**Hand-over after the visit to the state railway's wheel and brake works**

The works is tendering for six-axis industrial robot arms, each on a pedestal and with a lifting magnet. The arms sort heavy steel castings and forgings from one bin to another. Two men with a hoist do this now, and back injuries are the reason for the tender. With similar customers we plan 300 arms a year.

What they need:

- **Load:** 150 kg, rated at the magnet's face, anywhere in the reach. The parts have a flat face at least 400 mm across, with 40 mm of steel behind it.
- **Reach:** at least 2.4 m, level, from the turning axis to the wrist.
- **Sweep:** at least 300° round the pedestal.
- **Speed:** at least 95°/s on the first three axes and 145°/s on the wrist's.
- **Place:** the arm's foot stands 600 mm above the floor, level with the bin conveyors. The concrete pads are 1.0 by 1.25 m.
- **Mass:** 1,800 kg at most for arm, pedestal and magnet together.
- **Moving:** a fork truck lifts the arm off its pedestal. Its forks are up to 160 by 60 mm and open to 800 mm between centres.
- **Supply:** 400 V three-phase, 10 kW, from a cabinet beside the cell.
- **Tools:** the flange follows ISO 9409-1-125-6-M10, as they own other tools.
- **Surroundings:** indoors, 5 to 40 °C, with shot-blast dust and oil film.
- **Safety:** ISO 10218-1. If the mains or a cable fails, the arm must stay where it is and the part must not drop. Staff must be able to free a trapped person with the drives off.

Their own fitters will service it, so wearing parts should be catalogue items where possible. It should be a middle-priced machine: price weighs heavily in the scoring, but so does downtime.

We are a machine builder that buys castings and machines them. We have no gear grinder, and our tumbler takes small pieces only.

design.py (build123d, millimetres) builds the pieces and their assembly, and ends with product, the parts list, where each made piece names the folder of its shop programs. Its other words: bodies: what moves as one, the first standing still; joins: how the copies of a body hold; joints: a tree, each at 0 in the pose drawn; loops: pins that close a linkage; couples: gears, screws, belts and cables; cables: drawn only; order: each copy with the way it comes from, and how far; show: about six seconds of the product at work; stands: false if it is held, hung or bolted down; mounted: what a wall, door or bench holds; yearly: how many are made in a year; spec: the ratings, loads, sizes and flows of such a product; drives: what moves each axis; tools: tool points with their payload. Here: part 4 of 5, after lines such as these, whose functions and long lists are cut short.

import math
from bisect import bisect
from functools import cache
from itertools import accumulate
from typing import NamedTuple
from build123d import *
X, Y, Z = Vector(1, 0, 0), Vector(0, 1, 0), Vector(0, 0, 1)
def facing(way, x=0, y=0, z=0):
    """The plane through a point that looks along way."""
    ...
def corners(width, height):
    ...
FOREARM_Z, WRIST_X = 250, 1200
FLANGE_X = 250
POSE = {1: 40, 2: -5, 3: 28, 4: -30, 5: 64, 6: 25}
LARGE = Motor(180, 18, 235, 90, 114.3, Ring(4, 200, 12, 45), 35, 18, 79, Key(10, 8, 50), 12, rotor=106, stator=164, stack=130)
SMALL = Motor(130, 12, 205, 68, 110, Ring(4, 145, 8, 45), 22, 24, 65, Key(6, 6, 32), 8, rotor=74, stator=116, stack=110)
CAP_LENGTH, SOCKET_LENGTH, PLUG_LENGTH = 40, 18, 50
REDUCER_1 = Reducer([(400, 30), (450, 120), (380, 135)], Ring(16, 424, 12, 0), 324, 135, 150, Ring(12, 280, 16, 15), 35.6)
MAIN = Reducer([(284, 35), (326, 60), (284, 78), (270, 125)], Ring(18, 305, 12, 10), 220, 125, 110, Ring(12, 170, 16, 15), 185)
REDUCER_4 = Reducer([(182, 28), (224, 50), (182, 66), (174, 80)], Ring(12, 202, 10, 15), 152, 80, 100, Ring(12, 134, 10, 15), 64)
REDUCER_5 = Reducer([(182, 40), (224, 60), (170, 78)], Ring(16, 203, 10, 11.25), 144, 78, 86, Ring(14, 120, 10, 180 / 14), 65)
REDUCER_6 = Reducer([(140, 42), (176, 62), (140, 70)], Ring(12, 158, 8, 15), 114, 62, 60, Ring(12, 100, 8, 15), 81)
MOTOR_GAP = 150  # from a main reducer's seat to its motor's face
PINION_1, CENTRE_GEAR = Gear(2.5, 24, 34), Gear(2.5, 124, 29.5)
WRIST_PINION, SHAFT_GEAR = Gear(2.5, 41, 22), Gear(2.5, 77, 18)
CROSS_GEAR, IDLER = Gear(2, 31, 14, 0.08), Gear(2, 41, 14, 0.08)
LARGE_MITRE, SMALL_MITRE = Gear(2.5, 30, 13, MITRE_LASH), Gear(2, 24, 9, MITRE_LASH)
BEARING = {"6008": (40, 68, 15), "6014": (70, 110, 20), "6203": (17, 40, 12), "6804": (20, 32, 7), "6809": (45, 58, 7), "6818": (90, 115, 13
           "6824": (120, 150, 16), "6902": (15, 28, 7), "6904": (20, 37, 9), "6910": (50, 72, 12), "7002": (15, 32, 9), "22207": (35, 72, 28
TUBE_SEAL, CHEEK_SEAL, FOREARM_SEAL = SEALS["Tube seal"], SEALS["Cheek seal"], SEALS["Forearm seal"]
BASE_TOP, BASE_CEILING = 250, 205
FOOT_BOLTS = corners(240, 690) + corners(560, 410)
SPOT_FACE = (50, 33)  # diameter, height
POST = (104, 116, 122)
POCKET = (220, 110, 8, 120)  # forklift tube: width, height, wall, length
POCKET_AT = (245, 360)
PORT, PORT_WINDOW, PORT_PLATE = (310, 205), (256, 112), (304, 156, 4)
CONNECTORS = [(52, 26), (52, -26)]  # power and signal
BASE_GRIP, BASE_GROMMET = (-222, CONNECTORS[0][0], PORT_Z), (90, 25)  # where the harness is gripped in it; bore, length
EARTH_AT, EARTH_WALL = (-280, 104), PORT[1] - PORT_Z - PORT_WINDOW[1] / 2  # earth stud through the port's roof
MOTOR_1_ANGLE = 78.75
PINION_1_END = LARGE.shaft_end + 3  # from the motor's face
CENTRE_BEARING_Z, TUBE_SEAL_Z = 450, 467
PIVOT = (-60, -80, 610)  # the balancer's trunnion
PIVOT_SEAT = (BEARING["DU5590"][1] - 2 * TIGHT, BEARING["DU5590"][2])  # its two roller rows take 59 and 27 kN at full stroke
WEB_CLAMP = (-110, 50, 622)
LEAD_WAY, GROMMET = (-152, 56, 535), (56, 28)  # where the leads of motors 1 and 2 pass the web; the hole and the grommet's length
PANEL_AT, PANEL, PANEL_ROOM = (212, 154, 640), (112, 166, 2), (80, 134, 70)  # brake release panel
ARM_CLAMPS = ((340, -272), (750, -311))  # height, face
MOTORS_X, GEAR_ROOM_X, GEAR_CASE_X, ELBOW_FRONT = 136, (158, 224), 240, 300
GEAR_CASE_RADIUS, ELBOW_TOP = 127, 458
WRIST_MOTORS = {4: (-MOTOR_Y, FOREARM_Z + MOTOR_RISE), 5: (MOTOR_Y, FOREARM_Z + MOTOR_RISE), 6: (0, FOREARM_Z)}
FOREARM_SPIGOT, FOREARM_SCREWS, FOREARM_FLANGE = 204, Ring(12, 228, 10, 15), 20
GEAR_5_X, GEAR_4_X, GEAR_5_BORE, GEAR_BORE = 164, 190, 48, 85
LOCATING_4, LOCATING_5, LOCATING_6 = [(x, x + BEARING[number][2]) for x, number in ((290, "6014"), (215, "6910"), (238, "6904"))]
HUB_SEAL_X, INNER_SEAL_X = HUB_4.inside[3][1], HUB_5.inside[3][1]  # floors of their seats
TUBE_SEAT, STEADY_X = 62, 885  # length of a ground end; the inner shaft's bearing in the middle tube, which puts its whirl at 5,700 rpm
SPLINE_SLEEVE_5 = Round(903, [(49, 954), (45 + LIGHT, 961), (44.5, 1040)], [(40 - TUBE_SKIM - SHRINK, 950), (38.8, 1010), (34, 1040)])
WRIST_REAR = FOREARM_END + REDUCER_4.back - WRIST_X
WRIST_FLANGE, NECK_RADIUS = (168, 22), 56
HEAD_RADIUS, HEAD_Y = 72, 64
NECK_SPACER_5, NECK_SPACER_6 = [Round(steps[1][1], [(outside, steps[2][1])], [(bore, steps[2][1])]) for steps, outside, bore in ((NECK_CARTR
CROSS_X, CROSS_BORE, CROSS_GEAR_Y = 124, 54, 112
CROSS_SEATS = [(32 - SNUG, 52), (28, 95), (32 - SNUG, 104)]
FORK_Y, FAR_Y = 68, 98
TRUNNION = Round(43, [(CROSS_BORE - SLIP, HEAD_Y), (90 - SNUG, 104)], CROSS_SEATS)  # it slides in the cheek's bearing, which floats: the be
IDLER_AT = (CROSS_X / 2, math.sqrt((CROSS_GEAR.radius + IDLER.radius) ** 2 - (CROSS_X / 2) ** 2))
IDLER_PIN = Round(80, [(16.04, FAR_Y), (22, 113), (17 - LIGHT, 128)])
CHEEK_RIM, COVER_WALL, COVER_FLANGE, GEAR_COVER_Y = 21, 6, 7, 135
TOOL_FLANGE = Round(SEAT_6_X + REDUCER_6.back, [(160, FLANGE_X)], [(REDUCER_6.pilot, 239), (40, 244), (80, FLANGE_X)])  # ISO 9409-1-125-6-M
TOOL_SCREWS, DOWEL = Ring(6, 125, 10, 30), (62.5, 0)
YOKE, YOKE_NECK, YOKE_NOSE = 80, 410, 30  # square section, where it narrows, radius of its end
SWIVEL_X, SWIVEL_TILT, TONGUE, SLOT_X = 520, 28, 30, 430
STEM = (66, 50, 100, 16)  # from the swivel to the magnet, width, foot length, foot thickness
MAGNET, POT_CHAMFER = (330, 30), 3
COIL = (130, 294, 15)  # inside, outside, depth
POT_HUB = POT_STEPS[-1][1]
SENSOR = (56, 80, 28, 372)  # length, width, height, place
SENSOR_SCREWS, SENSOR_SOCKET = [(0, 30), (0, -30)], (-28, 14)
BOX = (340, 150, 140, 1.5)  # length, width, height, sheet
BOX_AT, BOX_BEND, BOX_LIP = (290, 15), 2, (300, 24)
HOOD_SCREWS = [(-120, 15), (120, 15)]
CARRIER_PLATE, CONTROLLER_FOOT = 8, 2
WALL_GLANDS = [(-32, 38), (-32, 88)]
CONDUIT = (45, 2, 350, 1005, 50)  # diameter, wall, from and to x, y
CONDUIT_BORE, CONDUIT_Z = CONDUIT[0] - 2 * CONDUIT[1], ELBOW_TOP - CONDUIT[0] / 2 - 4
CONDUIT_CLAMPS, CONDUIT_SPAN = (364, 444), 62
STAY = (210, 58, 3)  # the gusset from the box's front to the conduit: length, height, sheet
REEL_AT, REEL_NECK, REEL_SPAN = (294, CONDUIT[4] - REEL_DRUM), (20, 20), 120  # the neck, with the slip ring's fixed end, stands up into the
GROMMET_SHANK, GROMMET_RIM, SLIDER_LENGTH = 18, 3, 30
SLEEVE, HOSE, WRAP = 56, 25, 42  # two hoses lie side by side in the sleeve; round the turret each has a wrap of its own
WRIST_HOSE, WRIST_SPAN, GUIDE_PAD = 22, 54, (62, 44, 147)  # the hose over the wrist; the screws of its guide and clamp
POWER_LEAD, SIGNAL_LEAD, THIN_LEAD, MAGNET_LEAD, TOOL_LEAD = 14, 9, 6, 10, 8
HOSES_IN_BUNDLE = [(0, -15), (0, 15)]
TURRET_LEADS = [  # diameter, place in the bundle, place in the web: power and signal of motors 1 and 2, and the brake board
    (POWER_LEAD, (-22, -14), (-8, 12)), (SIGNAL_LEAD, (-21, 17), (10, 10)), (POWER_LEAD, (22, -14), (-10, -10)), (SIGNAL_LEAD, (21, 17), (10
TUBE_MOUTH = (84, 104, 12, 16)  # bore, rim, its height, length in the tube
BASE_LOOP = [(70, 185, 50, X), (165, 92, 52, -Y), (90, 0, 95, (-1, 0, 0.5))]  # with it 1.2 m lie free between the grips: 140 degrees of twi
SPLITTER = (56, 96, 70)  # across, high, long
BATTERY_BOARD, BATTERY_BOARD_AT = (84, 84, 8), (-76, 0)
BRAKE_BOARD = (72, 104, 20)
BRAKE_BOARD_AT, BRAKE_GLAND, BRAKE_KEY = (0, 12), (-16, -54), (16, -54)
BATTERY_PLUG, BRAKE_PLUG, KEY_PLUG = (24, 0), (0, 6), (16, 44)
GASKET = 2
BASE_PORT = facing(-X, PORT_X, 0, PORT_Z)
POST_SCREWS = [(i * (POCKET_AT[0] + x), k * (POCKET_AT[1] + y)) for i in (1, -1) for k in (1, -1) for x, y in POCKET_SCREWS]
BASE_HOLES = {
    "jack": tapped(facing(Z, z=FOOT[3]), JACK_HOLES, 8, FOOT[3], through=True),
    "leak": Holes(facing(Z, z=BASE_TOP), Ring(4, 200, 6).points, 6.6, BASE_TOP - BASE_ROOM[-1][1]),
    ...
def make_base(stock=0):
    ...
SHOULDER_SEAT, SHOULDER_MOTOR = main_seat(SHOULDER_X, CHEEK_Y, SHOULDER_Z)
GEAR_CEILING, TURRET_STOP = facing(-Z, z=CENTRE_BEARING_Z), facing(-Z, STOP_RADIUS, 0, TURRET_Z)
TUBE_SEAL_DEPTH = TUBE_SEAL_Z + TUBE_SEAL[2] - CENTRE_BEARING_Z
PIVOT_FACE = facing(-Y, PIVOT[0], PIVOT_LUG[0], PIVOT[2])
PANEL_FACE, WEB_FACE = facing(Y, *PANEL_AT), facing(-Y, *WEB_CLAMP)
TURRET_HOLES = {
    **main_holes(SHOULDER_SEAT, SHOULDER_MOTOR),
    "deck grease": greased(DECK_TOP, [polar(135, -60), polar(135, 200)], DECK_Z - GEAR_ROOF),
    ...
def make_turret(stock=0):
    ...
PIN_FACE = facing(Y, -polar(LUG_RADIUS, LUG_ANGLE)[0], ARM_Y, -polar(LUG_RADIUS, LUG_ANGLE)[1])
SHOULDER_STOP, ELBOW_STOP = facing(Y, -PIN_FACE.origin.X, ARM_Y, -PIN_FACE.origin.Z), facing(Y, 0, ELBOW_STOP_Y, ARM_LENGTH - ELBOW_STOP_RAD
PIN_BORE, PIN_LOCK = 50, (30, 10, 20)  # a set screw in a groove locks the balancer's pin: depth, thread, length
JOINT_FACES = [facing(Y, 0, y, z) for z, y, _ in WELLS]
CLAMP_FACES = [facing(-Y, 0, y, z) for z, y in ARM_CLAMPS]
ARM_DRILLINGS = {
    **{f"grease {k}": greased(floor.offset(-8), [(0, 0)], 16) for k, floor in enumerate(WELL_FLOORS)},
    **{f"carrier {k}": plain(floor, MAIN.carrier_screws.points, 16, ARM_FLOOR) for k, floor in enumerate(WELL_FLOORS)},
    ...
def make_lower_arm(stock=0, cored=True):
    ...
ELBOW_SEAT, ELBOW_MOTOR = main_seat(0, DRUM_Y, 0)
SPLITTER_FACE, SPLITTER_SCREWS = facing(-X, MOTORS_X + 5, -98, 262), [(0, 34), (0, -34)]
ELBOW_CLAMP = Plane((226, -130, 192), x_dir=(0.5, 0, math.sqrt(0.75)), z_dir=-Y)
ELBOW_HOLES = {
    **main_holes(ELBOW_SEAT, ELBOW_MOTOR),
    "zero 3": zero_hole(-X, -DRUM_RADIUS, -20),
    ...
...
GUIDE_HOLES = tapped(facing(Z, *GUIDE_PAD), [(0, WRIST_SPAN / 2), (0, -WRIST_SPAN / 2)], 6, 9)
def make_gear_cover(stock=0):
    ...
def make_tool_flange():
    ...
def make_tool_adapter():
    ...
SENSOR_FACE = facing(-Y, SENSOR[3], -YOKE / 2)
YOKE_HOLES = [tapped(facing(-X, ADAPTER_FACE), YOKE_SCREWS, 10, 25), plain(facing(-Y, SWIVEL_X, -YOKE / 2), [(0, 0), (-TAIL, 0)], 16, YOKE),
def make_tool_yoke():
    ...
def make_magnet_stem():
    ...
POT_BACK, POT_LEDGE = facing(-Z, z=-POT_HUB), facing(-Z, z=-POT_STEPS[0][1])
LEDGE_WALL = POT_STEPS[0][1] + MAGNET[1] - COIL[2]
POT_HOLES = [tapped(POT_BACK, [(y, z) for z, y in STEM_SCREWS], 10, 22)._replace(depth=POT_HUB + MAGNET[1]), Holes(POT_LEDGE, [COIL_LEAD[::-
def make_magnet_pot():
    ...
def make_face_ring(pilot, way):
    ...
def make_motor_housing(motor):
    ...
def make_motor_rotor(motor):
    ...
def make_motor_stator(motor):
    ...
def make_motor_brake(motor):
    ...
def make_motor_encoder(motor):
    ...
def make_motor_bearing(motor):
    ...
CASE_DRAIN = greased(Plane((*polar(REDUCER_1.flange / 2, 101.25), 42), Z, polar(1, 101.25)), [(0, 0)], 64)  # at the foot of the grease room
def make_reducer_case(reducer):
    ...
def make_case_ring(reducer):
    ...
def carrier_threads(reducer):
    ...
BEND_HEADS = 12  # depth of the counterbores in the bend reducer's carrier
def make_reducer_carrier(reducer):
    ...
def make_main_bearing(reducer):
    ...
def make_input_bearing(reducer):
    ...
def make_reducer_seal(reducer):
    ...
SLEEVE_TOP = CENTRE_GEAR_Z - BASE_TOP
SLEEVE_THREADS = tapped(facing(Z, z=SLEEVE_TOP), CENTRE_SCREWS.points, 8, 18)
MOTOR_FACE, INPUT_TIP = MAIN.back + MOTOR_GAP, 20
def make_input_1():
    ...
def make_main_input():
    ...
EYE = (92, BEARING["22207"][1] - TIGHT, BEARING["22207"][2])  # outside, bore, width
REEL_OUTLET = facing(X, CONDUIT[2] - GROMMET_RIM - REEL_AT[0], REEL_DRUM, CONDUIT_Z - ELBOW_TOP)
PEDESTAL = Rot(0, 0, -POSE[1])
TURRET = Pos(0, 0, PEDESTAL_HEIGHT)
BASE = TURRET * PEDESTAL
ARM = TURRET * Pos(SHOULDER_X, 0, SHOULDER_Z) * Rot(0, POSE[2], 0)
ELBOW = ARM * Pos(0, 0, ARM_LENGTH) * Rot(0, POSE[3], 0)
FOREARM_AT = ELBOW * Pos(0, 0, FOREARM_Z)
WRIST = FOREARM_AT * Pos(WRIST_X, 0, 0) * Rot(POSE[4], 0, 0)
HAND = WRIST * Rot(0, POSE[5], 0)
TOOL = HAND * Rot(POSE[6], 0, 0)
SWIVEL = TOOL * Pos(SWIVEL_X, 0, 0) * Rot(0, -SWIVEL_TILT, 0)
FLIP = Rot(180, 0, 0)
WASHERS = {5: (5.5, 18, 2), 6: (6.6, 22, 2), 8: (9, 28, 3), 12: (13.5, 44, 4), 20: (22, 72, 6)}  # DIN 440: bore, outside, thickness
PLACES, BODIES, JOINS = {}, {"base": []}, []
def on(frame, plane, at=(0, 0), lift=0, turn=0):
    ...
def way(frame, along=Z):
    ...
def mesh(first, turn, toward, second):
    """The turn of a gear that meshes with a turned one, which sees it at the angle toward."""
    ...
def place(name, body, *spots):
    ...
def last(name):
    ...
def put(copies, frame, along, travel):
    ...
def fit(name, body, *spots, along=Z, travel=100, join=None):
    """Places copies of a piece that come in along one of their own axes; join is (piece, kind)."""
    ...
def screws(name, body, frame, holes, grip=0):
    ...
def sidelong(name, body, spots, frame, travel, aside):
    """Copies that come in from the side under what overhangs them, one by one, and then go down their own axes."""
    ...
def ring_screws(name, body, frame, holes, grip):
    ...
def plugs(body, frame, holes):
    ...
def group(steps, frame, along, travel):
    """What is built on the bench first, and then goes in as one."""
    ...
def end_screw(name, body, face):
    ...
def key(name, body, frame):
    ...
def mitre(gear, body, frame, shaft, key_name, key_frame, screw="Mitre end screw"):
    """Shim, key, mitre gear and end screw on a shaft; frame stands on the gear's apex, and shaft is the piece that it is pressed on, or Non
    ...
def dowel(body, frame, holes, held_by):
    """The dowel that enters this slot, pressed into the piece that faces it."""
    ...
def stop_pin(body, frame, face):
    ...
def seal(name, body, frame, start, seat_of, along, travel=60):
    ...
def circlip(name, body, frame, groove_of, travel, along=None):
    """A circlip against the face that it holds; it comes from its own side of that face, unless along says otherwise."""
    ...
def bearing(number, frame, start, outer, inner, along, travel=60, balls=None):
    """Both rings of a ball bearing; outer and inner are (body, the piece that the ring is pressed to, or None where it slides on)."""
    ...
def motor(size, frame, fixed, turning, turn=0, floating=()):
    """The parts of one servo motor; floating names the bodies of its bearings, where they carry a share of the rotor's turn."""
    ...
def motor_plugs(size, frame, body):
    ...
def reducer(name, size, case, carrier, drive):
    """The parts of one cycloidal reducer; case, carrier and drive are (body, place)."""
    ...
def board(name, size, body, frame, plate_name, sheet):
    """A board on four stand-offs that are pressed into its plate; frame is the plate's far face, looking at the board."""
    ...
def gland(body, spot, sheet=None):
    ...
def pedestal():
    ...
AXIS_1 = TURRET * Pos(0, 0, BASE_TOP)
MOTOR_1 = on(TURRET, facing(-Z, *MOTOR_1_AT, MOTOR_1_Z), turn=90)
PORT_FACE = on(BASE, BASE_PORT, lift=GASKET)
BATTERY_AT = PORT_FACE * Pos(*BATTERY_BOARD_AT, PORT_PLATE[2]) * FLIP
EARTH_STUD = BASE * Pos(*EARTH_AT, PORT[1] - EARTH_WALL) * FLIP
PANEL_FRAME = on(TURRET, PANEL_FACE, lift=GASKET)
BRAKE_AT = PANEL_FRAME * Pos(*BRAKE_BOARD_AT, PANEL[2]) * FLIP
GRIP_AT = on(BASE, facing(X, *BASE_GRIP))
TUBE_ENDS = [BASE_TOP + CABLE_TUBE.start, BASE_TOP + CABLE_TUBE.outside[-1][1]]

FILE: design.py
def axis_1():
    drive = [reducer("Turret reducer", REDUCER_1, ("turret", AXIS_1), ("base", BASE * Pos(0, 0, BASE_TOP)), ("centre gear", AXIS_1)),
             fit("Centre gear", "centre gear", AXIS_1 * Pos(0, 0, SLEEVE_TOP)), screws("Centre gear screw", "centre gear", AXIS_1, SLEEVE_THREADS, CENTRE_GEAR.width)]
    pockets = [fit("Fork pocket", "base", BASE * Pos(i * POCKET_AT[0], k * POCKET_AT[1], POST[2]) * Rot(0, 0, 90 - 90 * k), travel=20) for i, k in corners(2, 2)]
    base = [{"put": place("Base", "base", BASE)}, fit("Base grommet", "base", GRIP_AT, along=-Z, travel=130, join=("Base", "press")), *pockets,
            fit("Fork pocket screw", "base", *[BASE * Pos(x, y, POST[2] + POCKET[2]) for x, y in POST_SCREWS], travel=POCKET[1] + 30)]
    turntable = [{"put": place("Turret", "turret", TURRET)}, seal("Tube seal", "turret", on(TURRET, GEAR_CEILING), -TUBE_SEAL_DEPTH, "Turret", Z, 130),
                 bearing("6824", TURRET, CENTRE_BEARING_Z, ("turret", "Turret-1"), ("centre gear", None), -Z, 120),
                 *group(drive, TURRET, -Z, 200), screws("Turret reducer screw", "turret", TURRET, TURRET_HOLES["case 1"], REDUCER_1.back - REDUCER_1.front),
                 *stop_pin("turret", TURRET, TURRET_STOP), plugs("turret", AXIS_1, CASE_DRAIN), dowel("base", BASE, BASE_HOLES["dowel"], "Turret reducer carrier"),
                 *group(base, BASE, -Z, 200), screws("Base screw", "base", BASE * Pos(0, 0, BASE_TOP), carrier_threads(REDUCER_1), BASE_TOP - BASE_CEILING),
                 fit("Cable tube", "base", BASE * Pos(0, 0, BASE_TOP), along=-Z, travel=520, join=("Turret reducer carrier", "glue")),
                 *[fit("Tube mouth", "base", on(BASE, facing(along, z=z)), travel=30, join=("Cable tube", "press")) for along, z in zip((-Z, Z), TUBE_ENDS)]]
    steps = group(turntable, BASE, Z, 100)
    for name, lift, travel in (("Foot washer", 0, 10), ("Foot bolt", 4, 72)):
        spots = [BASE * Pos(x, y, SPOT_FACE[1] + lift) for x, y in FOOT_BOLTS]
        steps += sidelong(name, "base", spots, BASE, travel, lambda at: X * math.copysign(1, at.X) if abs(at.X) > abs(at.Y) else Y * math.copysign(1, at.Y))
    steps += [fit("Earth washer", "base", BASE * Pos(*EARTH_AT, PORT[1]), travel=20), screws("Earth screw", "base", BASE, BASE_HOLES["earth"], 1.6)]
    for name, lift in (("Earth washer", 0), ("Earth nut", 1.6)):
        steps += sidelong(name, "base", [EARTH_STUD * Pos(0, 0, lift)], BASE, 20, lambda at: -X)
    port = [{"put": place("Connector plate", "base", PORT_FACE)}, *[fit(name, "base", PORT_FACE * Pos(*at, PORT_PLATE[2]), travel=40) for name, at in zip(("Base connector", "Signal connector"), CONNECTORS)],
            screws("Connector screw", "base", PORT_FACE, CONNECTOR_TAPS, 4), *board("Battery board", BATTERY_BOARD, "base", BATTERY_AT, "Connector plate", PORT_PLATE[2])]
    steps += [fit("Connector gasket", "base", on(BASE, BASE_PORT), travel=30), *group(port, PORT_FACE, Z, 60), screws("Connector plate screw", "base", BASE, BASE_HOLES["port"], GASKET + PORT_PLATE[2])]
    turn = mesh(CENTRE_GEAR, 0, -MOTOR_1_ANGLE, PINION_1) - 90
    shaft = MOTOR_1 * Rot(0, 0, turn)
    geared = [motor(LARGE, MOTOR_1, "turret", "rotor 1", turn), fit("Turret pinion", "rotor 1", shaft), *end_screw("End screw M12", "rotor 1", shaft * Pos(0, 0, PINION_1_END))]
    switches = [PANEL_FRAME * Pos(*at, PANEL[2]) for at in (*PANEL_BUTTONS, BRAKE_KEY)]
    panel = [{"put": place("Brake panel", "turret", PANEL_FRAME)}, *gland("turret", PANEL_FRAME * Pos(*BRAKE_GLAND, PANEL[2]), PANEL[2]),
             fit("Release button", "turret", *switches[:-1], travel=30), fit("Key switch", "turret", switches[-1], travel=30),
             fit("Switch nut", "turret", *[spot * Pos(0, 0, -PANEL[2]) * FLIP for spot in switches], travel=25), *board("Brake board", BRAKE_BOARD, "turret", BRAKE_AT, "Brake panel", PANEL[2])]
    return [*steps, fit("Panel gasket", "turret", on(TURRET, PANEL_FACE), travel=30), *group(panel, PANEL_FRAME, Z, 60), screws("Panel screw", "turret", TURRET, TURRET_HOLES["panel"], GASKET + PANEL[2]),
            *group(geared, TURRET, Z, 140), screws("Large motor screw", "turret", TURRET, TURRET_HOLES["motor 1"], LARGE.plate), motor_plugs(LARGE, MOTOR_1, "turret"),
            plugs("turret", TURRET, TURRET_HOLES["deck grease"]), fit("Web grommet", "turret", on(TURRET, facing(Y, *LEAD_WAY)), travel=50, join=("Turret", "press"))]


def main_joint(number, frame, body, seat_plane, holes, arm_face):
    """Reducer and motor of the shoulder or the elbow, on the casting that holds them."""
    axis = on(frame, facing(Y, *seat_plane.origin), lift=-MAIN.back)
    drive, rotor = on(frame, seat_plane, lift=-MOTOR_GAP), f"rotor {number}"
    MOTORS[number] = drive
    unit = reducer("Main reducer", MAIN, (body, axis), ("lower arm", on(ARM, arm_face)), (rotor, axis))
    steps = [put(unit["put"], frame, -Y, 240), screws("Main reducer screw", body, frame, holes["case"], MAIN.back - MAIN.front), plugs(body, frame, holes["grease"]),
             put(motor(LARGE, drive, body, rotor)["put"], frame, Y, 120), screws("Large motor screw", body, frame, holes["motor"], LARGE.plate), motor_plugs(LARGE, drive, body),
             fit("Draw bolt", rotor, axis * Pos(0, 0, INPUT_TIP) * FLIP, travel=160), dowel("lower arm", ARM, ARM_DRILLINGS[f"dowel {number - 2}"], "Main reducer carrier")]
    return steps


MOTORS = {1: MOTOR_1, **{k: on(ELBOW, facing(X, MOTORS_X, y, z)) for k, (y, z) in WRIST_MOTORS.items()}}
PIN = on(ARM, PIN_FACE)
PIVOT_AT = TURRET * Pos(*PIVOT)
EYE_AT = Vector(PIN.position.X, PIVOT[1], PIN.position.Z)
BALANCER_AT = PIVOT_AT * Rot(0, -math.degrees(math.atan2(EYE_AT.Z - PIVOT_AT.position.Z, EYE_AT.X - PIVOT_AT.position.X)), 0)


def axis_2():
    steps = main_joint(2, TURRET, "turret", SHOULDER_SEAT, TURRET_HOLES, JOINT_FACES[0])
    arm = [{"put": place("Lower arm", "lower arm", ARM)}, fit("Balancer pin", "lower arm", PIN, join=("Lower arm", "press")),
           fit("Pin set screw", "lower arm", on(PIN, facing(-X, z=-PIN_LOCK[0]), lift=PIN_GROOVE.diameter / 2 + PIN_LOCK[2]), travel=30), *stop_pin("lower arm", ARM, SHOULDER_STOP), *stop_pin("lower arm", ARM, ELBOW_STOP)]
    steps += [*group(arm, ARM, -Y, 200), screws("Lower arm screw", "lower arm", ARM, ARM_DRILLINGS["carrier 0"]), *[plugs("lower arm", ARM, ARM_DRILLINGS[f"grease {k}"]) for k in (0, 1)]]
    unit = place("Balancer cylinder", "balancer", BALANCER_AT) + place("Balancer rod", "balancer rod", BALANCER_AT * Pos((EYE_AT - PIVOT_AT.position).length, 0, 0))
    balancer = [{"put": unit}, bearing("22207", PIN, EYE_Z, ("balancer rod", "Balancer rod-1"), ("lower arm", None), Z)]
    steps += [{"group": "balancer", "steps": balancer}, {"put": ["@balancer"], "path": [[0, EYE[2] + 0.5, 0], [-15, 0, 0], [0, 35, 0], [-150, 0, 0], [0, 0, 300]]},
              bearing("DU5590", on(TURRET, PIVOT_FACE), -PIVOT_SEAT[1], ("turret", "Turret-1"), ("balancer", None), Z, 70),
              *end_screw("Trunnion end screw", "balancer", on(TURRET, PIVOT_FACE)), *end_screw("End screw M12", "lower arm", PIN * Pos(0, 0, EYE_Z + EYE[2]))]
    steps += [fit("Twin hose clamp", "turret", on(TURRET, WEB_FACE, turn=90), along=Y, travel=150), screws("Clamp screw", "turret", TURRET, TURRET_HOLES["clamp"], 5)]
    for k, face in enumerate(CLAMP_FACES):
        steps += [fit("Sleeve clamp", "lower arm", on(ARM, face), travel=30), screws("Clamp screw", "lower arm", ARM, ARM_DRILLINGS[f"clamp {k}"], 5)]
    return steps


SHAFTS = on(FOREARM_AT, ALONG_X, turn=POSE[4])
NECK = on(WRIST, ALONG_X)
AXIS_4 = facing(-X, WRIST_REAR + WRIST_X)

def forearm():
    outer = [{"put": place("Outer hub", "outer shaft", SHAFTS)}, fit("Outer shaft", "outer shaft", SHAFTS, join=("Outer hub", "press")), seal("Hub seal", "outer shaft", SHAFTS * FLIP, -HUB_SEAL_X, "Outer hub", Z),
             bearing("6014", SHAFTS, LOCATING_4[0], ("elbow", "Forearm-1"), ("outer shaft", "Outer hub-1"), Z, 640), circlip("outer hub", "outer shaft", SHAFTS, "Outer hub", 620),
             key("tube 4", "outer shaft", SHAFTS), key("hub 4", "outer shaft", SHAFTS)]
    behind_outer = [fit("End washer M6", "elbow", *[on(FOREARM_AT, FOREARM_REAR, at) for at in FOREARM_HOLES["retainer"].points], travel=120), screws("Retainer screw", "elbow", FOREARM_AT, FOREARM_HOLES["retainer"], WASHERS[6][2]),
                    fit("Shaft gear", "outer shaft", SHAFTS * Pos(0, 0, GEAR_4_X), along=-Z, travel=40, join=("Outer hub", "press"))]
    middle = [{"put": place("Middle hub", "middle shaft", SHAFTS)}, fit("Middle shaft", "middle shaft", SHAFTS, join=("Middle hub", "press")), seal("Inner seal", "middle shaft", SHAFTS * FLIP, -INNER_SEAL_X, "Middle hub", Z, 110),
              bearing("6804", SHAFTS, STEADY_X, ("middle shaft", "Middle shaft-1"), ("inner shaft", None), Z, 80), bearing("6910", SHAFTS, LOCATING_5[0], ("outer shaft", "Outer hub-1"), ("middle shaft", "Middle hub-1"), -Z, 80)]
    behind_middle = [circlip("outer hub's bore", "outer shaft", SHAFTS, "Outer hub", 70), fit("Hub spacer", "middle shaft", SHAFTS, along=-Z, travel=70), key("hub 5", "middle shaft", SHAFTS),
                     fit("Middle gear", "middle shaft", SHAFTS * Pos(0, 0, GEAR_5_X), along=-Z, travel=40, join=("Middle hub", "press")), circlip("middle hub", "middle shaft", SHAFTS, "Middle hub", 15)]
    inner = [{"put": place("Inner shaft", "inner shaft", SHAFTS)}, circlip("inner shaft, front", "inner shaft", SHAFTS, "Inner shaft", 60, -Z),
             bearing("6904", SHAFTS, LOCATING_6[0], ("middle shaft", "Middle hub-1"), ("inner shaft", None), -Z), circlip("inner shaft, rear", "inner shaft", SHAFTS, "Inner shaft", 50), key("shaft 6", "inner shaft", SHAFTS)]
    behind_inner = [circlip("middle hub's bore", "middle shaft", SHAFTS, "Middle hub", 90), fit("Coupling", "inner shaft", SHAFTS, along=-Z, join=("Inner shaft", "glue"))]
    unit = reducer("Roll reducer", REDUCER_4, ("elbow", on(FOREARM_AT, AXIS_4)), ("wrist", on(WRIST, WRIST_FACE)), ("outer shaft", on(WRIST, WRIST_FACE)))
    return [{"put": place("Forearm", "elbow", FOREARM_AT)}, *[seal("Forearm seal", "elbow", on(FOREARM_AT, face), -FOREARM_SEAL[2], "Forearm", Z) for face in FOREARM_SEAL_FACES],
            *group(outer, SHAFTS, -Z, 650), *behind_outer, *group(middle, SHAFTS, -Z, 850), *behind_middle, fit("Middle sleeve", "middle shaft", SHAFTS, join=("Middle shaft", "press")),
            *group([unit, dowel("wrist", WRIST, WRIST_HOLES["dowel 4"], "Roll reducer carrier")], SHAFTS, Z, 200), screws("Roll reducer screw", "elbow", FOREARM_AT, FOREARM_HOLES["case"], REDUCER_4.back - REDUCER_4.front),
            bearing("6809", SHAFTS, SPLINE_SLEEVE_5.outside[0][1], ("wrist", None), ("middle shaft", "Middle sleeve-1"), Z, 100),
            *group(inner, SHAFTS, -Z, 900), *behind_inner, fit("Inner sleeve", "inner shaft", SHAFTS, join=("Inner shaft", "press")), *[plugs("elbow", FOREARM_AT, FOREARM_HOLES[name]) for name in ("fill", "drain")],
            fit("Roll scale", "elbow", on(FOREARM_AT, AXIS_4, lift=6, turn=180), along=X, travel=20, join=("Roll reducer case", "glue"))]


CROSS_TURN = 180 / SMALL_MITRE.teeth - POSE[5]
IDLER_TURN = mesh(CROSS_GEAR, CROSS_TURN, math.degrees(math.atan2(IDLER_AT[1], IDLER_AT[0])), IDLER)
SECOND_TURN = mesh(IDLER, IDLER_TURN, -math.degrees(math.atan2(IDLER_AT[1], IDLER_AT[0])), CROSS_GEAR)
AXIS_5, AXIS_6 = facing(-Y, y=-HEAD_Y), facing(-X, TOOL_FLANGE.start)
IDLER_FRAME = on(HAND, facing(Y), IDLER_AT)


def cross_shaft(sleeve, frame, fixed, balls, body, shaft):
    """A cross shaft with its bearings and mitre gear, in its sleeve."""
    steps, pressed = [{"put": place(sleeve, fixed, frame)}], (body, f"Cross shaft-{len(PLACES.get('Cross shaft', [])) + 1}")
    first, second = [bearing("7002", frame, z, (fixed, last(sleeve)), pressed, along, balls=balls) for z, along in ((TRUNNION.start, -Z), (CROSS_SEATS[1][1], Z))]
    steps += [first, fit("Bearing spacer", body, frame, travel=60), second]
    return [*steps, fit("Cross shaft", body, shaft, travel=120), *mitre(SMALL_MITRE, body, shaft, "Cross shaft", "cross", shaft)]


def spaced_pair(number, name, spacer, outer, inner):
    """Two bearings of the neck, with the spacer between their inner rings."""
    return [bearing(number, NECK, spacer.start - BEARING[number][2], outer, inner, -Z, 140), fit(name, inner[0], NECK), bearing(number, NECK, spacer.outside[0][1], outer, inner, Z)]


def wrist():
    hollow, solid = ("middle shaft", "Hollow mitre shaft-1"), ("inner shaft", "Inner mitre shaft-1")
    neck = [{"put": place("Neck cartridge", "wrist", NECK)}, *spaced_pair("6008", "Outer neck spacer", NECK_SPACER_5, ("wrist", "Neck cartridge-1"), hollow),
            fit("Hollow mitre shaft", "middle shaft", NECK, along=-Z, travel=220), *spaced_pair("6902", "Inner neck spacer", NECK_SPACER_6, ("middle shaft", None), solid),
            fit("Inner mitre shaft", "inner shaft", NECK, along=-Z, travel=240), seal("Neck seal", "wrist", NECK, -138, "Neck cartridge", -Z, 120), seal("Inner seal", "middle shaft", NECK, -138, "Hollow mitre shaft", -Z, 120),
            *mitre(LARGE_MITRE, "middle shaft", NECK * FLIP, "Hollow mitre shaft", "mitre 5", NECK, screw=None), *mitre(SMALL_MITRE, "inner shaft", NECK * FLIP, "Inner mitre shaft", "mitre 6", NECK)]
    far = on(HAND, facing(Y))
    steps = [{"put": place("Wrist body", "wrist", WRIST)}, *group(neck, NECK, -Z, 240), screws("Neck screw", "wrist", NECK, NECK_HOLES), *[plugs("wrist", WRIST, WRIST_HOLES[name]) for name in ("fill", "drain")],
             fit("Tilt housing", "hand", HAND, along=X, travel=260), *[plugs("hand", HAND, TILT_HOLES[name]) for name in ("fill", "drain")],
             fit("Cheek seal", "hand", far * Pos(0, 0, FORK_Y + 2), travel=50, join=("Tilt housing", "press")), bearing("6818", far, FAR_Y - BEARING["6818"][2], ("hand", "Tilt housing-1"), ("wrist", None), Z),
             *group(cross_shaft("Trunnion", on(WRIST, facing(Y)), "wrist", "bend share", "first cross shaft", far * Rot(0, 0, CROSS_TURN)), HAND, Y, 120), screws("Trunnion screw", "wrist", WRIST, WRIST_HOLES["trunnion"], TRUNNION_HOLES.depth),
             *group(cross_shaft("Cross cartridge", far * Pos(CROSS_X, 0, 0), "hand", "hand", "second cross shaft", far * Pos(CROSS_X, 0, 0) * Rot(0, 0, SECOND_TURN)), HAND, Y, 120), screws("Cartridge screw", "hand", HAND, TILT_HOLES["cartridge"], CARTRIDGE_HOLES.depth),
             fit("Idler pin", "hand", IDLER_FRAME, travel=60, join=("Tilt housing", "press")),
             *group([{"put": place("Idler", "idler", IDLER_FRAME * Rot(0, 0, IDLER_TURN))}, bearing("6203", IDLER_FRAME, IDLER_PIN.outside[1][1], ("idler", "Idler-1"), ("hand", None), Z)], HAND, Y, 40),
             circlip("idler pin", "hand", IDLER_FRAME, "Idler pin", 10),
             fit("Gear cover", "hand", far, travel=50), screws("Gear cover screw", "hand", HAND, TILT_HOLES["cover"], COVER_FLANGE), plugs("hand", far, GEAR_COVER_HOLES[1])]
    half = 180 / LARGE_MITRE.teeth
    bend = [reducer("Bend reducer", REDUCER_5, ("hand", on(HAND, AXIS_5)), ("wrist", on(WRIST, AXIS_5)), ("bend input", on(WRIST, AXIS_5, turn=half))),
            *mitre(LARGE_MITRE, "bend input", on(WRIST, facing(-Y), turn=half), "Bend reducer input", "input 5", on(WRIST, AXIS_5, turn=half), "End screw M12"), dowel("wrist", WRIST, WRIST_HOLES["dowel 5"], "Bend reducer carrier")]
    near = on(HAND, facing(-Y))
    steps += [*group(bend, HAND, -Y, 120), screws("Bend carrier screw", "wrist", WRIST, WRIST_HOLES["carrier"], REDUCER_5.length - BEND_HEADS), fit("Reducer cover", "hand", near, travel=50),
              screws("Reducer cover screw", "hand", near, COVER_HOLES[0]), *[plugs("hand", near, holes) for holes in COVER_HOLES[1:]]]
    turn = 180 / SMALL_MITRE.teeth - SECOND_TURN
    last_drive = [reducer("Flange reducer", REDUCER_6, ("hand", on(HAND, AXIS_6)), ("flange", on(TOOL, AXIS_6)), ("flange input", on(HAND, AXIS_6, turn=-turn))),
                  *mitre(SMALL_MITRE, "flange input", on(HAND, facing(X, CROSS_X), turn=turn), None, "input 6", on(HAND, AXIS_6, turn=-turn)),
                  dowel("flange", on(TOOL, ALONG_X), FLANGE_PIN_HOLES[0], "Flange reducer carrier")]
    return [*steps, *group(last_drive, HAND, X, 80), screws("Flange reducer screw", "hand", HAND, TILT_HOLES["case 6"], REDUCER_6.back - REDUCER_6.front),
            fit("Tool flange", "flange", on(TOOL, ALONG_X), travel=30), screws("Flange screw", "flange", on(TOOL, ALONG_X), FLANGE_COUNTERBORES, -FLANGE_COUNTERBORES.depth)]


def upper_arm():
    steps = [{"put": place("Elbow housing", "elbow", ELBOW)}, *main_joint(3, ELBOW, "elbow", ELBOW_SEAT, ELBOW_HOLES, JOINT_FACES[1]), *[plugs("elbow", ELBOW, ELBOW_HOLES[name]) for name in ("filler", "drain")],
             dowel("elbow", FOREARM_AT, FOREARM_HOLES["dowel"], "Elbow housing"), *group(forearm(), ELBOW, X, 180), *ring_screws("Forearm screw", "elbow", ELBOW, ELBOW_HOLES["forearm"], FOREARM_FLANGE)]
    for k, (y, z) in WRIST_MOTORS.items():
        if k == 6:
            steps.append(put(motor(SMALL, MOTORS[k], "elbow", "inner shaft", POSE[4], ("roll share 6", "bend share 6"))["put"], ELBOW, -X, 100))
        else:
            turn, rotor = mesh(SHAFT_GEAR, POSE[4], math.degrees(math.atan2(z - FOREARM_Z, y)), WRIST_PINION), f"rotor {k}"
            seated = MOTORS[k] * Rot(0, 0, turn) * Pos(0, 0, SMALL.shoulder)
            end = seated * Pos(0, 0, WRIST_PINION_LENGTH)
            geared = [motor(SMALL, MOTORS[k], "elbow", rotor, turn, ("roll share 5",) if k == 5 else ()), fit("Wrist pinion", rotor, seated if k == 5 else end * FLIP, along=Z if k == 5 else -Z, travel=60), *end_screw("Pinion end screw", rotor, end)]
            steps += group(geared, ELBOW, -X, 120)
        steps += [screws("Small motor screw", "elbow", ELBOW, ELBOW_HOLES[f"motor {k}"], SMALL.plate), motor_plugs(SMALL, MOTORS[k], "elbow")]
    return [*steps, *group(wrist(), ELBOW, X, 160), *ring_screws("Wrist screw", "wrist", WRIST, WRIST_HOLES["flange"]._replace(plane=facing(X, WRIST_REAR)), WRIST_FLANGE[1])]


CARRIER_AT = ELBOW * Pos(*BOX_AT, ELBOW_TOP)
TRAY_AT = CARRIER_AT * Pos(0, 0, CARRIER_PLATE)
CONDUIT_AT, MOUTH_AT = [on(ELBOW, facing(X, x, CONDUIT[4], CONDUIT_Z)) for x in CONDUIT[2:4]]
SLIDER_AT, REEL_FRAME = CONDUIT_AT * Pos(0, 0, GROMMET_SHANK), ELBOW * Pos(*REEL_AT, ELBOW_TOP)
SPLITTER_AT = on(ELBOW, SPLITTER_FACE)
CONTROLLER_AT = ELBOW * Pos(192, 15, ELBOW_TOP + CARRIER_PLATE + BOX[3])
WALL_GLAND_AT = [on(TRAY_AT, facing(-X, -BOX[0] / 2), (y, -z)) for y, z in WALL_GLANDS]
MAGNET_AT = on(SWIVEL, facing(X, STEM[0] + POT_HUB))
SENSOR_AT = on(TOOL, SENSOR_FACE)
CLIP_AT, GUIDE_AT = on(TOOL, YOKE_HOLES[3].plane, turn=-90), on(on(HAND, facing(Y)), GUIDE_HOLES.plane, turn=-90)
COIL_SOCKET_AT = on(MAGNET_AT, POT_LEDGE, POT_HOLES[1].points[0])
COIL_PLUG_AT, SENSOR_PLUG_AT = COIL_SOCKET_AT * Pos(0, 0, SOCKET_LENGTH - 10), on(SENSOR_AT, facing(X, SENSOR[0] / 2 + 2, *SENSOR_SOCKET))


def dress():
    under = on(CARRIER_AT, facing(-Z))
    conduit = [{"put": place("Conduit", "elbow", CONDUIT_AT)}, fit("Conduit stay", "elbow", on(ELBOW, STAY_FOOT), along=Y, travel=20, join=("Conduit", "weld")),
               fit("Hose slider", "elbow", SLIDER_AT, along=-Z, travel=60), fit("Conduit grommet", "elbow", CONDUIT_AT * FLIP, travel=30, join=("Conduit", "press")),
               fit("Hose grommet", "elbow", MOUTH_AT, travel=30), fit("Conduit screw", "elbow", on(CONDUIT_AT, CONDUIT_HOLE.plane), travel=15)]
    carrier = [{"put": place("Box carrier", "elbow", CARRIER_AT)}, fit("Conduit clamp", "elbow", *[under * Pos(x - BOX_AT[0], BOX_AT[1] - CONDUIT[4], 0) * Rot(0, 0, 90) for x in CONDUIT_CLAMPS], travel=30),
               *group(conduit, ELBOW, X, 200), screws("Short clamp screw", "elbow", CARRIER_AT, CARRIER_TAPS[0], 5),
               fit("Cable reel", "elbow", REEL_FRAME, along=-Z, travel=80), screws("Short clamp screw", "elbow", CARRIER_AT, CARRIER_TAPS[1], 5)]
    JOINS.extend(["Conduit-1", f"Conduit clamp-{k + 1}", "clamp"] for k in range(len(CONDUIT_CLAMPS)))
    sides = [TRAY_AT * Rot(0, 0, turn) * Location(Plane.XZ.offset(TRAY_WIDTH / 2)) for turn in (0, 180)]
    front = [on(TRAY_AT, facing(X, BOX[0] / 2), at) for at in STAY_NUTS]
    tray = [{"put": place("Box tray", "elbow", TRAY_AT)}, *sidelong("Clinch nut", "elbow", [side * Pos(x, z, -BOX[3]) * FLIP for side in sides for x, z in HOOD_SCREWS], TRAY_AT, 10, lambda at: Z),
            *sidelong("Clinch nut", "elbow", [spot * Pos(0, 0, -BOX[3]) * FLIP for spot in front], TRAY_AT, 10, lambda at: Z),
            *[step for spot in WALL_GLAND_AT for step in gland("elbow", spot, BOX[3])]]
    JOINS.extend([f"Clinch nut-{k + 1}", "Box tray-1", "press"] for k in range(len(PLACES["Clinch nut"])))
    return [fit("Harness splitter", "elbow", SPLITTER_AT, travel=20), screws("Splitter screw", "elbow", ELBOW, ELBOW_HOLES["splitter"], SPLITTER[2]),
            fit("Hose clamp", "elbow", on(ELBOW, ELBOW_CLAMP), travel=30), screws("Clamp screw", "elbow", ELBOW, ELBOW_HOLES["clamp"], 5),
            *group(carrier, ELBOW, Z, 80), *group(tray, ELBOW, Z, 60), fit("Conduit screw", "elbow", *[spot * Pos(0, 0, STAY[2]) for spot in front], travel=15),
            fit("Magnet controller", "elbow", CONTROLLER_AT, travel=160), screws("Box screw", "elbow", ELBOW, ELBOW_HOLES["box"], CARRIER_PLATE + BOX[3] + CONTROLLER_FOOT),
            fit("Box hood", "elbow", TRAY_AT * Pos(0, 0, BOX[2]) * FLIP, along=-Z, travel=160), *[fit("Hood screw", "elbow", *[side * Pos(x, z, BOX[3]) for x, z in HOOD_SCREWS], travel=15) for side in sides]]


def tool():
    face = on(TOOL, ALONG_X)
    neck = [{"put": place("Tool yoke", "flange", TOOL)}, fit("Tool adapter", "flange", face, along=-Z, travel=30), screws("Yoke screw", "flange", face, ADAPTER_COUNTERBORES, -ADAPTER_COUNTERBORES.depth)]
    magnet = [{"put": place("Magnet pot", "flange", MAGNET_AT)}, fit("Magnet coil", "flange", MAGNET_AT * Pos(0, 0, MAGNET[1] - COIL[2]), travel=30, join=("Magnet pot", "glue")),
              fit("Coil socket", "flange", COIL_SOCKET_AT, travel=20), fit("Magnet stem", "flange", SWIVEL, along=-X, travel=30), screws("Magnet screw", "flange", MAGNET_AT, POT_HOLES[0], STEM[3])]
    steps = [fit("Dowel 10", "flange", face * Pos(*DOWEL, FLANGE_X - 10), travel=30, join=("Tool flange", "press")), *group(neck, TOOL, X, 40), screws("Adapter screw", "flange", face, ADAPTER_HOLES[0]),
             *group(magnet, SWIVEL, X, 100), screws("Swivel screw", "flange", TOOL, YOKE_HOLES[1]), fit("Swivel nut", "flange", *[on(TOOL, facing(Y, SWIVEL_X, YOKE / 2), at) for at in YOKE_HOLES[1].points], travel=30),
             fit("Part sensor", "flange", SENSOR_AT, travel=30), screws("Sensor screw", "flange", TOOL, YOKE_HOLES[2], SENSOR[2] - 8), fit("Tool hose clamp", "flange", CLIP_AT, travel=30), screws("Clamp screw", "flange", TOOL, YOKE_HOLES[3], 5),
             fit("Hose guide", "hand", GUIDE_AT, travel=30), screws("Short clamp screw", "hand", on(HAND, facing(Y)), GUIDE_HOLES, 5),
             fit("Coil plug", "flange", COIL_PLUG_AT, travel=20), fit("Sensor plug", "flange", SENSOR_PLUG_AT, travel=15)]
    return steps


ORDER = [*pedestal(), *axis_1(), *axis_2(), *group(upper_arm(), ARM, Y, 150), screws("Lower arm screw", "lower arm", ARM, ARM_DRILLINGS["carrier 1"]), *dress(), *tool()]


# ---------------------------------------------------------------- harness

GREY, POWER, SIGNAL, BLUE, DARK = "#77787a rubber", "#303034 rubber", "#202024 rubber", "#2a7fd0 plastic", "black rubber"
EARTH = "#9cc21c plastic"


def leg(body, frame, *stops, shift=(0, 0, 0)):
    """Points of a cable in a frame; a fourth value is its direction there."""
    return [(body, (frame * Pos(Vector(stop[:3]) + shift)).position, way(frame, Vector(stop[3]).normalized()) if len(stop) > 3 else None) for stop in stops]


def cable(diameter, finish, *legs):
    stops = [stop for part in legs for stop in part]
    through = []
    for k, (body, at, along) in enumerate(stops):
        along = along or ((at - stops[k - 1][1]).normalized() + (stops[k + 1][1] - at).normalized()).normalized()
        through.append([body, [round(v, 2) for v in at], [round(v, 4) for v in along]])
    return {"d": diameter, "finish": finish, "through": through}


def into_plug(body, frame):
    return leg(body, frame, (0, 0, PLUG_LENGTH + 10, -Z), (0, 0, PLUG_LENGTH, -Z))


def to_plug(axis, signal):
    return into_plug("turret" if axis < 3 else "elbow", PLACES["Signal plug" if signal else "Motor plug"][axis - 1])


def riser(signal, x, y):
    """From a base connector through the grip, round a loose loop and up the cable tube of axis 1; x and y are the cable's place in the bundle."""
    stops, aside, before = [], Vector(0, x, y), X
    for *at, along in [*BASE_LOOP, (0, 0, TUBE_ENDS[0] - TUBE_MOUTH[2], Z)]:
        along = Vector(along).normalized()
        aside, before = aside.rotate(Axis((0, 0, 0), before.cross(along)), before.get_angle(along)) if before != along else aside, along
        stops.append((*(Vector(at) + aside), along))
    at, top = CONNECTORS[signal], (PEDESTAL * Pos(aside)).position + Z * (TUBE_ENDS[1] + TUBE_MOUTH[2])
    return [*leg("base", PORT_FACE, (at[0] + x, at[1], PORT_PLATE[2] - 24, -Z)), *leg("base", GRIP_AT, (x, y, 0, Z), (x, y, BASE_GROMMET[1], Z)), *leg("base", BASE, *stops), *leg("turret", TURRET, (*top, Z))]


def up_the_arm(x=0):
    return leg("lower arm", ARM, *[(x, y - SLEEVE / 2 - 4.5, z + dz, Z) for z, y in ARM_CLAMPS for dz in (-14, 14)], (x + 5, -364, 1050), (x + 70, -346, 1205))


def over_the_elbow(x=0):
    return leg("elbow", SPLITTER_AT, (-SPLITTER[0] / 2, -14, SPLITTER[2] / 2 - x, X))


TURRET_LOOP = [(-262, -2, 592, (-0.7, -0.6, -0.4)), (-282, -128, 512, (0.3, -0.85, -0.45)), (-160, -256, 446, (0.8, -0.55, -0.3)), (4, -316, 404, (1, -0.18, -0.22)),
               (140, -318, 378, X), (290, -312, 416, (0.8, 0, 0.6)), (378, -306, 560, (0.25, 0, 1))]


def round_the_turret(signal):
    """The two wrapped hoses lie one above the other behind the turret, and side by side where they rise to the arm."""
    across = (WRAP / 2) * (1 if signal else -1)
    ups = [Z if k < 3 else Vector(along).cross(Y) for k, (*_, along) in enumerate(TURRET_LOOP)]
    return leg("turret", TURRET, *[(*(Vector(at) + up.normalized() * across), along) for (*at, along), up in zip(TURRET_LOOP, ups)])


def hose(signal):
    """The power or the signal hose, from the base round the turret's back to the splitter at the elbow."""
    across = (HOSE / 2) * (1 if signal else -1)
    return cable(HOSE, GREY, riser(signal, *HOSES_IN_BUNDLE[signal]), leg("turret", TURRET, (WEB_CLAMP[0], WEB_CLAMP[1] - HOSE - 5, WEB_CLAMP[2] + across, -X)),
                 round_the_turret(signal), leg("lower arm", ARM, (-across, -300, 100, Z)), up_the_arm(-across), over_the_elbow(-across))


def tie(stop, diameter):
    """A strap round a wrap at one of its points."""
    body, at, along = stop
    return cable(diameter + 3, DARK, [(body, at + Vector(along) * k, along) for k in (-4, 4)])


def turret_lead(number, signal, *onward):
    """From a base connector up the cable tube and through the web."""
    size, in_bundle, in_web = TURRET_LEADS[number]
    return cable(size, SIGNAL if signal else POWER, riser(signal, *in_bundle), leg("turret", on(TURRET, facing(Y, *LEAD_WAY), in_web), (62, -28, -56, -X), (0, 0, 0, Z), (0, 0, GROMMET[1], Z)), *onward)


def from_splitter(x, y):
    return leg("elbow", SPLITTER_AT, (x, y, SPLITTER[2], Z), (x, y, SPLITTER[2] + 12, Z))


def wrist_motor_lead(axis, signal):
    x = 16 - 16 * (axis - 4)
    return cable(SIGNAL_LEAD if signal else POWER_LEAD, SIGNAL if signal else POWER, from_splitter(x, 20 * signal - 10), leg("elbow", SPLITTER_AT, (x - 6, 20 * signal - 10, 270, Z)), to_plug(axis, signal))


def under_the_forearm(shift=(0, 0, 0)):
    """The branch to motor 3."""
    return leg("elbow", on(ELBOW, ELBOW_CLAMP), (0, 14, HOSE / 2 + 4.5, -Y), (0, -14, HOSE / 2 + 4.5, -Y), shift=shift) + leg("elbow", ELBOW, (340, -120, 90), (350, 10, 10), (260, 150, -30, (-1, 1, -0.1)), shift=shift)


def over_the_wrist():
    """From the slider out of the conduit, in a slack bow to the guide on the hand, which the hose slides in, and on to the clamp on the tool."""
    return [*leg("elbow", SLIDER_AT, (0, 0, SLIDER_LENGTH / 3, Z)), *leg("elbow", MOUTH_AT, (0, 0, -GROMMET_SHANK, Z), (0, 0, GROMMET_RIM, Z)),
            *leg("hand", HAND, (-205, 50, 10, (0.1, 1, 0.3)), (-122, 190, -14, (1, 0.35, -0.4))), *leg("hand", GUIDE_AT, *[(0, y, WRIST_HOSE / 2 + 8, Y) for y in (-12, 12)]),
            *leg("hand", HAND, (166, 166, -58, (1, -0.25, 0.05)), (256, 106, -18, (1, -1, 0.7))), *leg("flange", CLIP_AT, *[(0, y, WRIST_HOSE / 2 + 4, Y) for y in (-12, 20)])]


def past_the_clamp(*places):
    """The moulded branch where the tool's lead parts into the coil's and the sensor's."""
    return leg("flange", CLIP_AT, *[(0, y, WRIST_HOSE / 2 + 4, Y) for y in places])


def into_the_box(k):
    return leg("elbow", WALL_GLAND_AT[k], (0, 0, 16, -Z), (0, 0, -34, -Z))


CABLES = [
    hose(0), hose(1), cable(SLEEVE, GREY, leg("lower arm", ARM, (0, -300, 150, Z)), up_the_arm(), over_the_elbow()),
    *[cable(WRAP, GREY, round_the_turret(signal)) for signal in (0, 1)], *[tie(stop, WRAP) for signal in (0, 1) for stop in round_the_turret(signal)[1:6:2]],
    turret_lead(0, 0, leg("turret", TURRET, (-156, 144, 610), (-100, 130, 800)), to_plug(1, 0)),
    turret_lead(1, 1, leg("turret", TURRET, (-134, 164, 610), (-80, 210, 800)), to_plug(1, 1)),
    turret_lead(2, 0, leg("turret", TURRET, (-140, 240, 530), (0, 320, 530), (300, 420, 580), (440, 520, 640)), to_plug(2, 0)),
    turret_lead(3, 1, leg("turret", TURRET, (-122, 236, 546), (0, 306, 548), (240, 410, 600), (320, 490, 660)), to_plug(2, 1)),
    turret_lead(4, 1, leg("turret", TURRET, (-118, 236, 564), (0, 296, 570), (140, 296, 650)),
                leg("turret", PANEL_FRAME, (*BRAKE_GLAND, 30, -Z), (*BRAKE_GLAND, -30, -Z)), leg("turret", BRAKE_AT, (*BRAKE_PLUG, BRAKE_BOARD[2] + 10, -Z))),
    cable(3, SIGNAL, leg("turret", PANEL_FRAME, (*BRAKE_KEY, PANEL[2] - BRAKE_BOARD[2], -Z), (*BRAKE_KEY, -28, -Z)), leg("turret", BRAKE_AT, (*KEY_PLUG, BRAKE_BOARD[2] + 8, -Z))),
    cable(THIN_LEAD, SIGNAL, leg("base", PORT_FACE, (CONNECTORS[1][0] - 36, CONNECTORS[1][1], PORT_PLATE[2] - 24, -Z)), leg("base", BATTERY_AT, (*BATTERY_PLUG, BATTERY_BOARD[2] + 16, -Z), (*BATTERY_PLUG, BATTERY_BOARD[2] + 8, -Z))),
    *[wrist_motor_lead(axis, signal) for axis in WRIST_MOTORS for signal in (0, 1)],
    cable(HOSE, GREY, leg("elbow", ELBOW, (120, -126, 230, (1, -0.9, -0.3))), under_the_forearm()),
    *[cable(size, finish, leg("elbow", ELBOW, (120, -126, 230 + 12 * signal - 5, (1, -0.9, -0.3))), under_the_forearm((0, 0, 12 * signal - 5)), leg("elbow", ELBOW, (170, 380 + 30 * signal, -20)), to_plug(3, signal))
      for signal, (size, finish) in enumerate(((POWER_LEAD, POWER), (SIGNAL_LEAD, SIGNAL)))],
    cable(MAGNET_LEAD, DARK, leg("elbow", ELBOW, (133, -126, 302, (0.5, -1, 0)), (180, -156, 318), (214, -156, 372), (208, -146, 432), (166, -120, 484), (104, -117, 504, -X), (54, -67, 504, Y)), into_the_box(0)),
    cable(THIN_LEAD, BLUE, from_splitter(-4, -24), leg("elbow", ELBOW, (29, -132, 292, (0, -1, 0.3)), (56, -158, 324), (94, -152, 364), (134, -144, 436), (122, -104, 520), (74, -48, 552, (0, 1, 0.2))), into_the_box(1)),
    cable(TOOL_LEAD, DARK, leg("elbow", CONTROLLER_AT, (38, 0, 72, X)), leg("elbow", REEL_FRAME, (0, 0, REEL_NECK[1] + 6, -Z), (0, 0, REEL_NECK[1] - 10, -Z))),
    cable(WRIST_HOSE, DARK, over_the_wrist()), cable(WRIST_HOSE - 6, DARK, past_the_clamp(20, 32)),
    cable(TOOL_LEAD, DARK, leg("elbow", on(REEL_FRAME, REEL_OUTLET), (0, 0, -10, Z)), over_the_wrist(), past_the_clamp(32), into_plug("flange", COIL_PLUG_AT)),
    cable(THIN_LEAD, DARK, leg("flange", COIL_SOCKET_AT, (0, 0, -12, -Z), (0, 0, -LEDGE_WALL, -Z))),
    cable(THIN_LEAD, BLUE, past_the_clamp(26), leg("flange", TOOL, (450, 50, -38), (496, -14, -46, -Y)), into_plug("flange", SENSOR_PLUG_AT)),
    cable(THIN_LEAD, EARTH, leg("base", PORT_FACE, (CONNECTORS[0][0] + 48, CONNECTORS[0][1], PORT_PLATE[2] - 24, -Z)), leg("base", EARTH_STUD, (40, 0, 30), (8, 0, 4, -X))),
]


def copies(name, piece):
    return [spot * piece for spot in PLACES[name]]


if __name__ == "__main__":
    assembly = Compound(children=[
        *copies("Floor plate", make_floor_plate()),  # Floor plate
        *copies("Pedestal wall", make_pedestal_wall()),  # Pedestal wall
        *copies("Pedestal top", make_pedestal_top()),  # Pedestal top
        *copies("Base", make_base()),  # Base
        *copies("Fork pocket", make_fork_pocket()),  # Fork pocket

        *copies("Connector gasket", make_connector_gasket()),  # Connector gasket
        *copies("Connector plate", make_connector_plate()),  # Connector plate
        *copies("Battery board", make_battery_board()),  # Battery board
        *copies("Cable tube", make_cable_tube()),  # Cable tube
        *copies("Centre gear", make_centre_gear()),  # Centre gear
        *copies("Turret pinion", make_turret_pinion()),  # Turret pinion
        *copies("Turret", make_turret()),  # Turret
        *copies("Brake panel", make_brake_panel()),  # Brake panel
        *copies("Panel gasket", make_panel_gasket()),  # Panel gasket
        *copies("Brake board", make_brake_board()),  # Brake board
        *copies("Lower arm", make_lower_arm()),  # Lower arm
        *copies("Balancer pin", make_balancer_pin()),  # Balancer pin
        *copies("Stop pin", make_stop_pin()),  # Stop pin
        *copies("Elbow housing", make_elbow_housing()),  # Elbow housing
        *copies("Forearm", make_forearm()),  # Forearm
        *copies("Wrist pinion", make_wrist_pinion()),  # Wrist pinion
        *copies("Shaft gear", make_shaft_gear()),  # Shaft gear
        *copies("Middle gear", make_middle_gear()),  # Middle gear
        *copies("Outer hub", make_outer_hub()),  # Outer hub
        *copies("Outer shaft", make_outer_shaft()),  # Outer shaft
        *copies("Middle hub", make_middle_hub()),  # Middle hub
        *copies("Hub spacer", make_hub_spacer()),  # Hub spacer
        *copies("Middle shaft", make_middle_shaft()),  # Middle shaft
        *copies("Inner shaft", make_inner_shaft()),  # Inner shaft
        *copies("Coupling", make_coupling()),  # Coupling
        *copies("Middle sleeve", make_middle_sleeve()),  # Middle sleeve
        *copies("Inner sleeve", make_inner_sleeve()),  # Inner sleeve
        *copies("Roll scale", make_roll_scale()),  # Roll scale
        *copies("Wrist body", make_wrist_body()),  # Wrist body
        *copies("Neck cartridge", make_neck_cartridge()),  # Neck cartridge
        *copies("Hollow mitre shaft", make_hollow_mitre_shaft()),  # Hollow mitre shaft
        *copies("Inner mitre shaft", make_inner_mitre_shaft()),  # Inner mitre shaft
        *copies("Outer neck spacer", make_outer_neck_spacer()),  # Outer neck spacer
        *copies("Inner neck spacer", make_inner_neck_spacer()),  # Inner neck spacer
        *copies("Tilt housing", make_tilt_housing()),  # Tilt housing
        *copies("Trunnion", make_trunnion()),  # Trunnion
        *copies("Cross cartridge", make_cross_cartridge()),  # Cross cartridge
        *copies("Cross shaft", make_cross_shaft()),  # Cross shaft
        *copies("Bearing spacer", make_bearing_spacer()),  # Bearing spacer
        *copies("Idler", make_idler()),  # Idler
        *copies("Idler pin", make_idler_pin()),  # Idler pin
        *copies("Gear cover", make_gear_cover()),  # Gear cover
        *copies("Reducer cover", make_reducer_cover()),  # Reducer cover
        *copies("Tool flange", make_tool_flange()),  # Tool flange
        *copies("Box carrier", make_box_carrier()),  # Box carrier
        *copies("Box tray", make_box_tray()),  # Box tray
        *copies("Box hood", make_box_hood()),  # Box hood
        *copies("Conduit", make_conduit()),  # Conduit
        *copies("Conduit stay", make_conduit_stay()),  # Conduit stay
        *copies("Tool adapter", make_tool_adapter()),  # Tool adapter
        *copies("Tool yoke", make_tool_yoke()),  # Tool yoke
        *copies("Magnet stem", make_magnet_stem()),  # Magnet stem
        *copies("Magnet pot", make_magnet_pot()),  # Magnet pot
        *copies("Large motor housing", make_motor_housing(LARGE)),  # Large motor housing
        *copies("Large motor stator", make_motor_stator(LARGE)),  # Large motor stator
        *copies("Large motor rotor", make_motor_rotor(LARGE)),  # Large motor rotor
        *copies("Large motor bearing", make_motor_bearing(LARGE)),  # Large motor bearing
        *copies("Large motor brake", make_motor_brake(LARGE)),  # Large motor brake
        *copies("Large motor encoder", make_motor_encoder(LARGE)),  # Large motor encoder
        *copies("Large motor O-ring", make_face_ring(LARGE.pilot, 1)),  # Large motor O-ring
        *copies("Small motor housing", make_motor_housing(SMALL)),  # Small motor housing
        *copies("Small motor stator", make_motor_stator(SMALL)),  # Small motor stator
        *copies("Small motor rotor", make_motor_rotor(SMALL)),  # Small motor rotor
        *copies("Small motor bearing", make_motor_bearing(SMALL)),  # Small motor bearing
        *copies("Small motor brake", make_motor_brake(SMALL)),  # Small motor brake
        *copies("Small motor encoder", make_motor_encoder(SMALL)),  # Small motor encoder
        *copies("Small motor O-ring", make_face_ring(SMALL.pilot, 1)),  # Small motor O-ring
        *copies("Turret reducer case", make_reducer_case(REDUCER_1)),  # Turret reducer case
        *copies("Turret reducer carrier", make_reducer_carrier(REDUCER_1)),  # Turret reducer carrier
        *copies("Turret reducer input", make_input_1()),  # Turret reducer input
        *copies("Turret reducer input bearing", make_input_bearing(REDUCER_1)),  # Turret reducer input bearing
        *copies("Turret reducer bearing", make_main_bearing(REDUCER_1)),  # Turret reducer bearing
        *copies("Turret reducer seal", make_reducer_seal(REDUCER_1)),  # Turret reducer seal
        *copies("Turret reducer case O-ring", make_case_ring(REDUCER_1)),  # Turret reducer case O-ring
        *copies("Turret reducer carrier O-ring", make_face_ring(REDUCER_1.pilot, -1)),  # Turret reducer carrier O-ring
        *copies("Main reducer case", make_reducer_case(MAIN)),  # Main reducer case
        *copies("Main reducer carrier", make_reducer_carrier(MAIN)),  # Main reducer carrier
        *copies("Main reducer input", make_main_input()),  # Main reducer input
        *copies("Main reducer bearing", make_main_bearing(MAIN)),  # Main reducer bearing
        *copies("Main reducer seal", make_reducer_seal(MAIN)),  # Main reducer seal
        *copies("Main reducer case O-ring", make_case_ring(MAIN)),  # Main reducer case O-ring
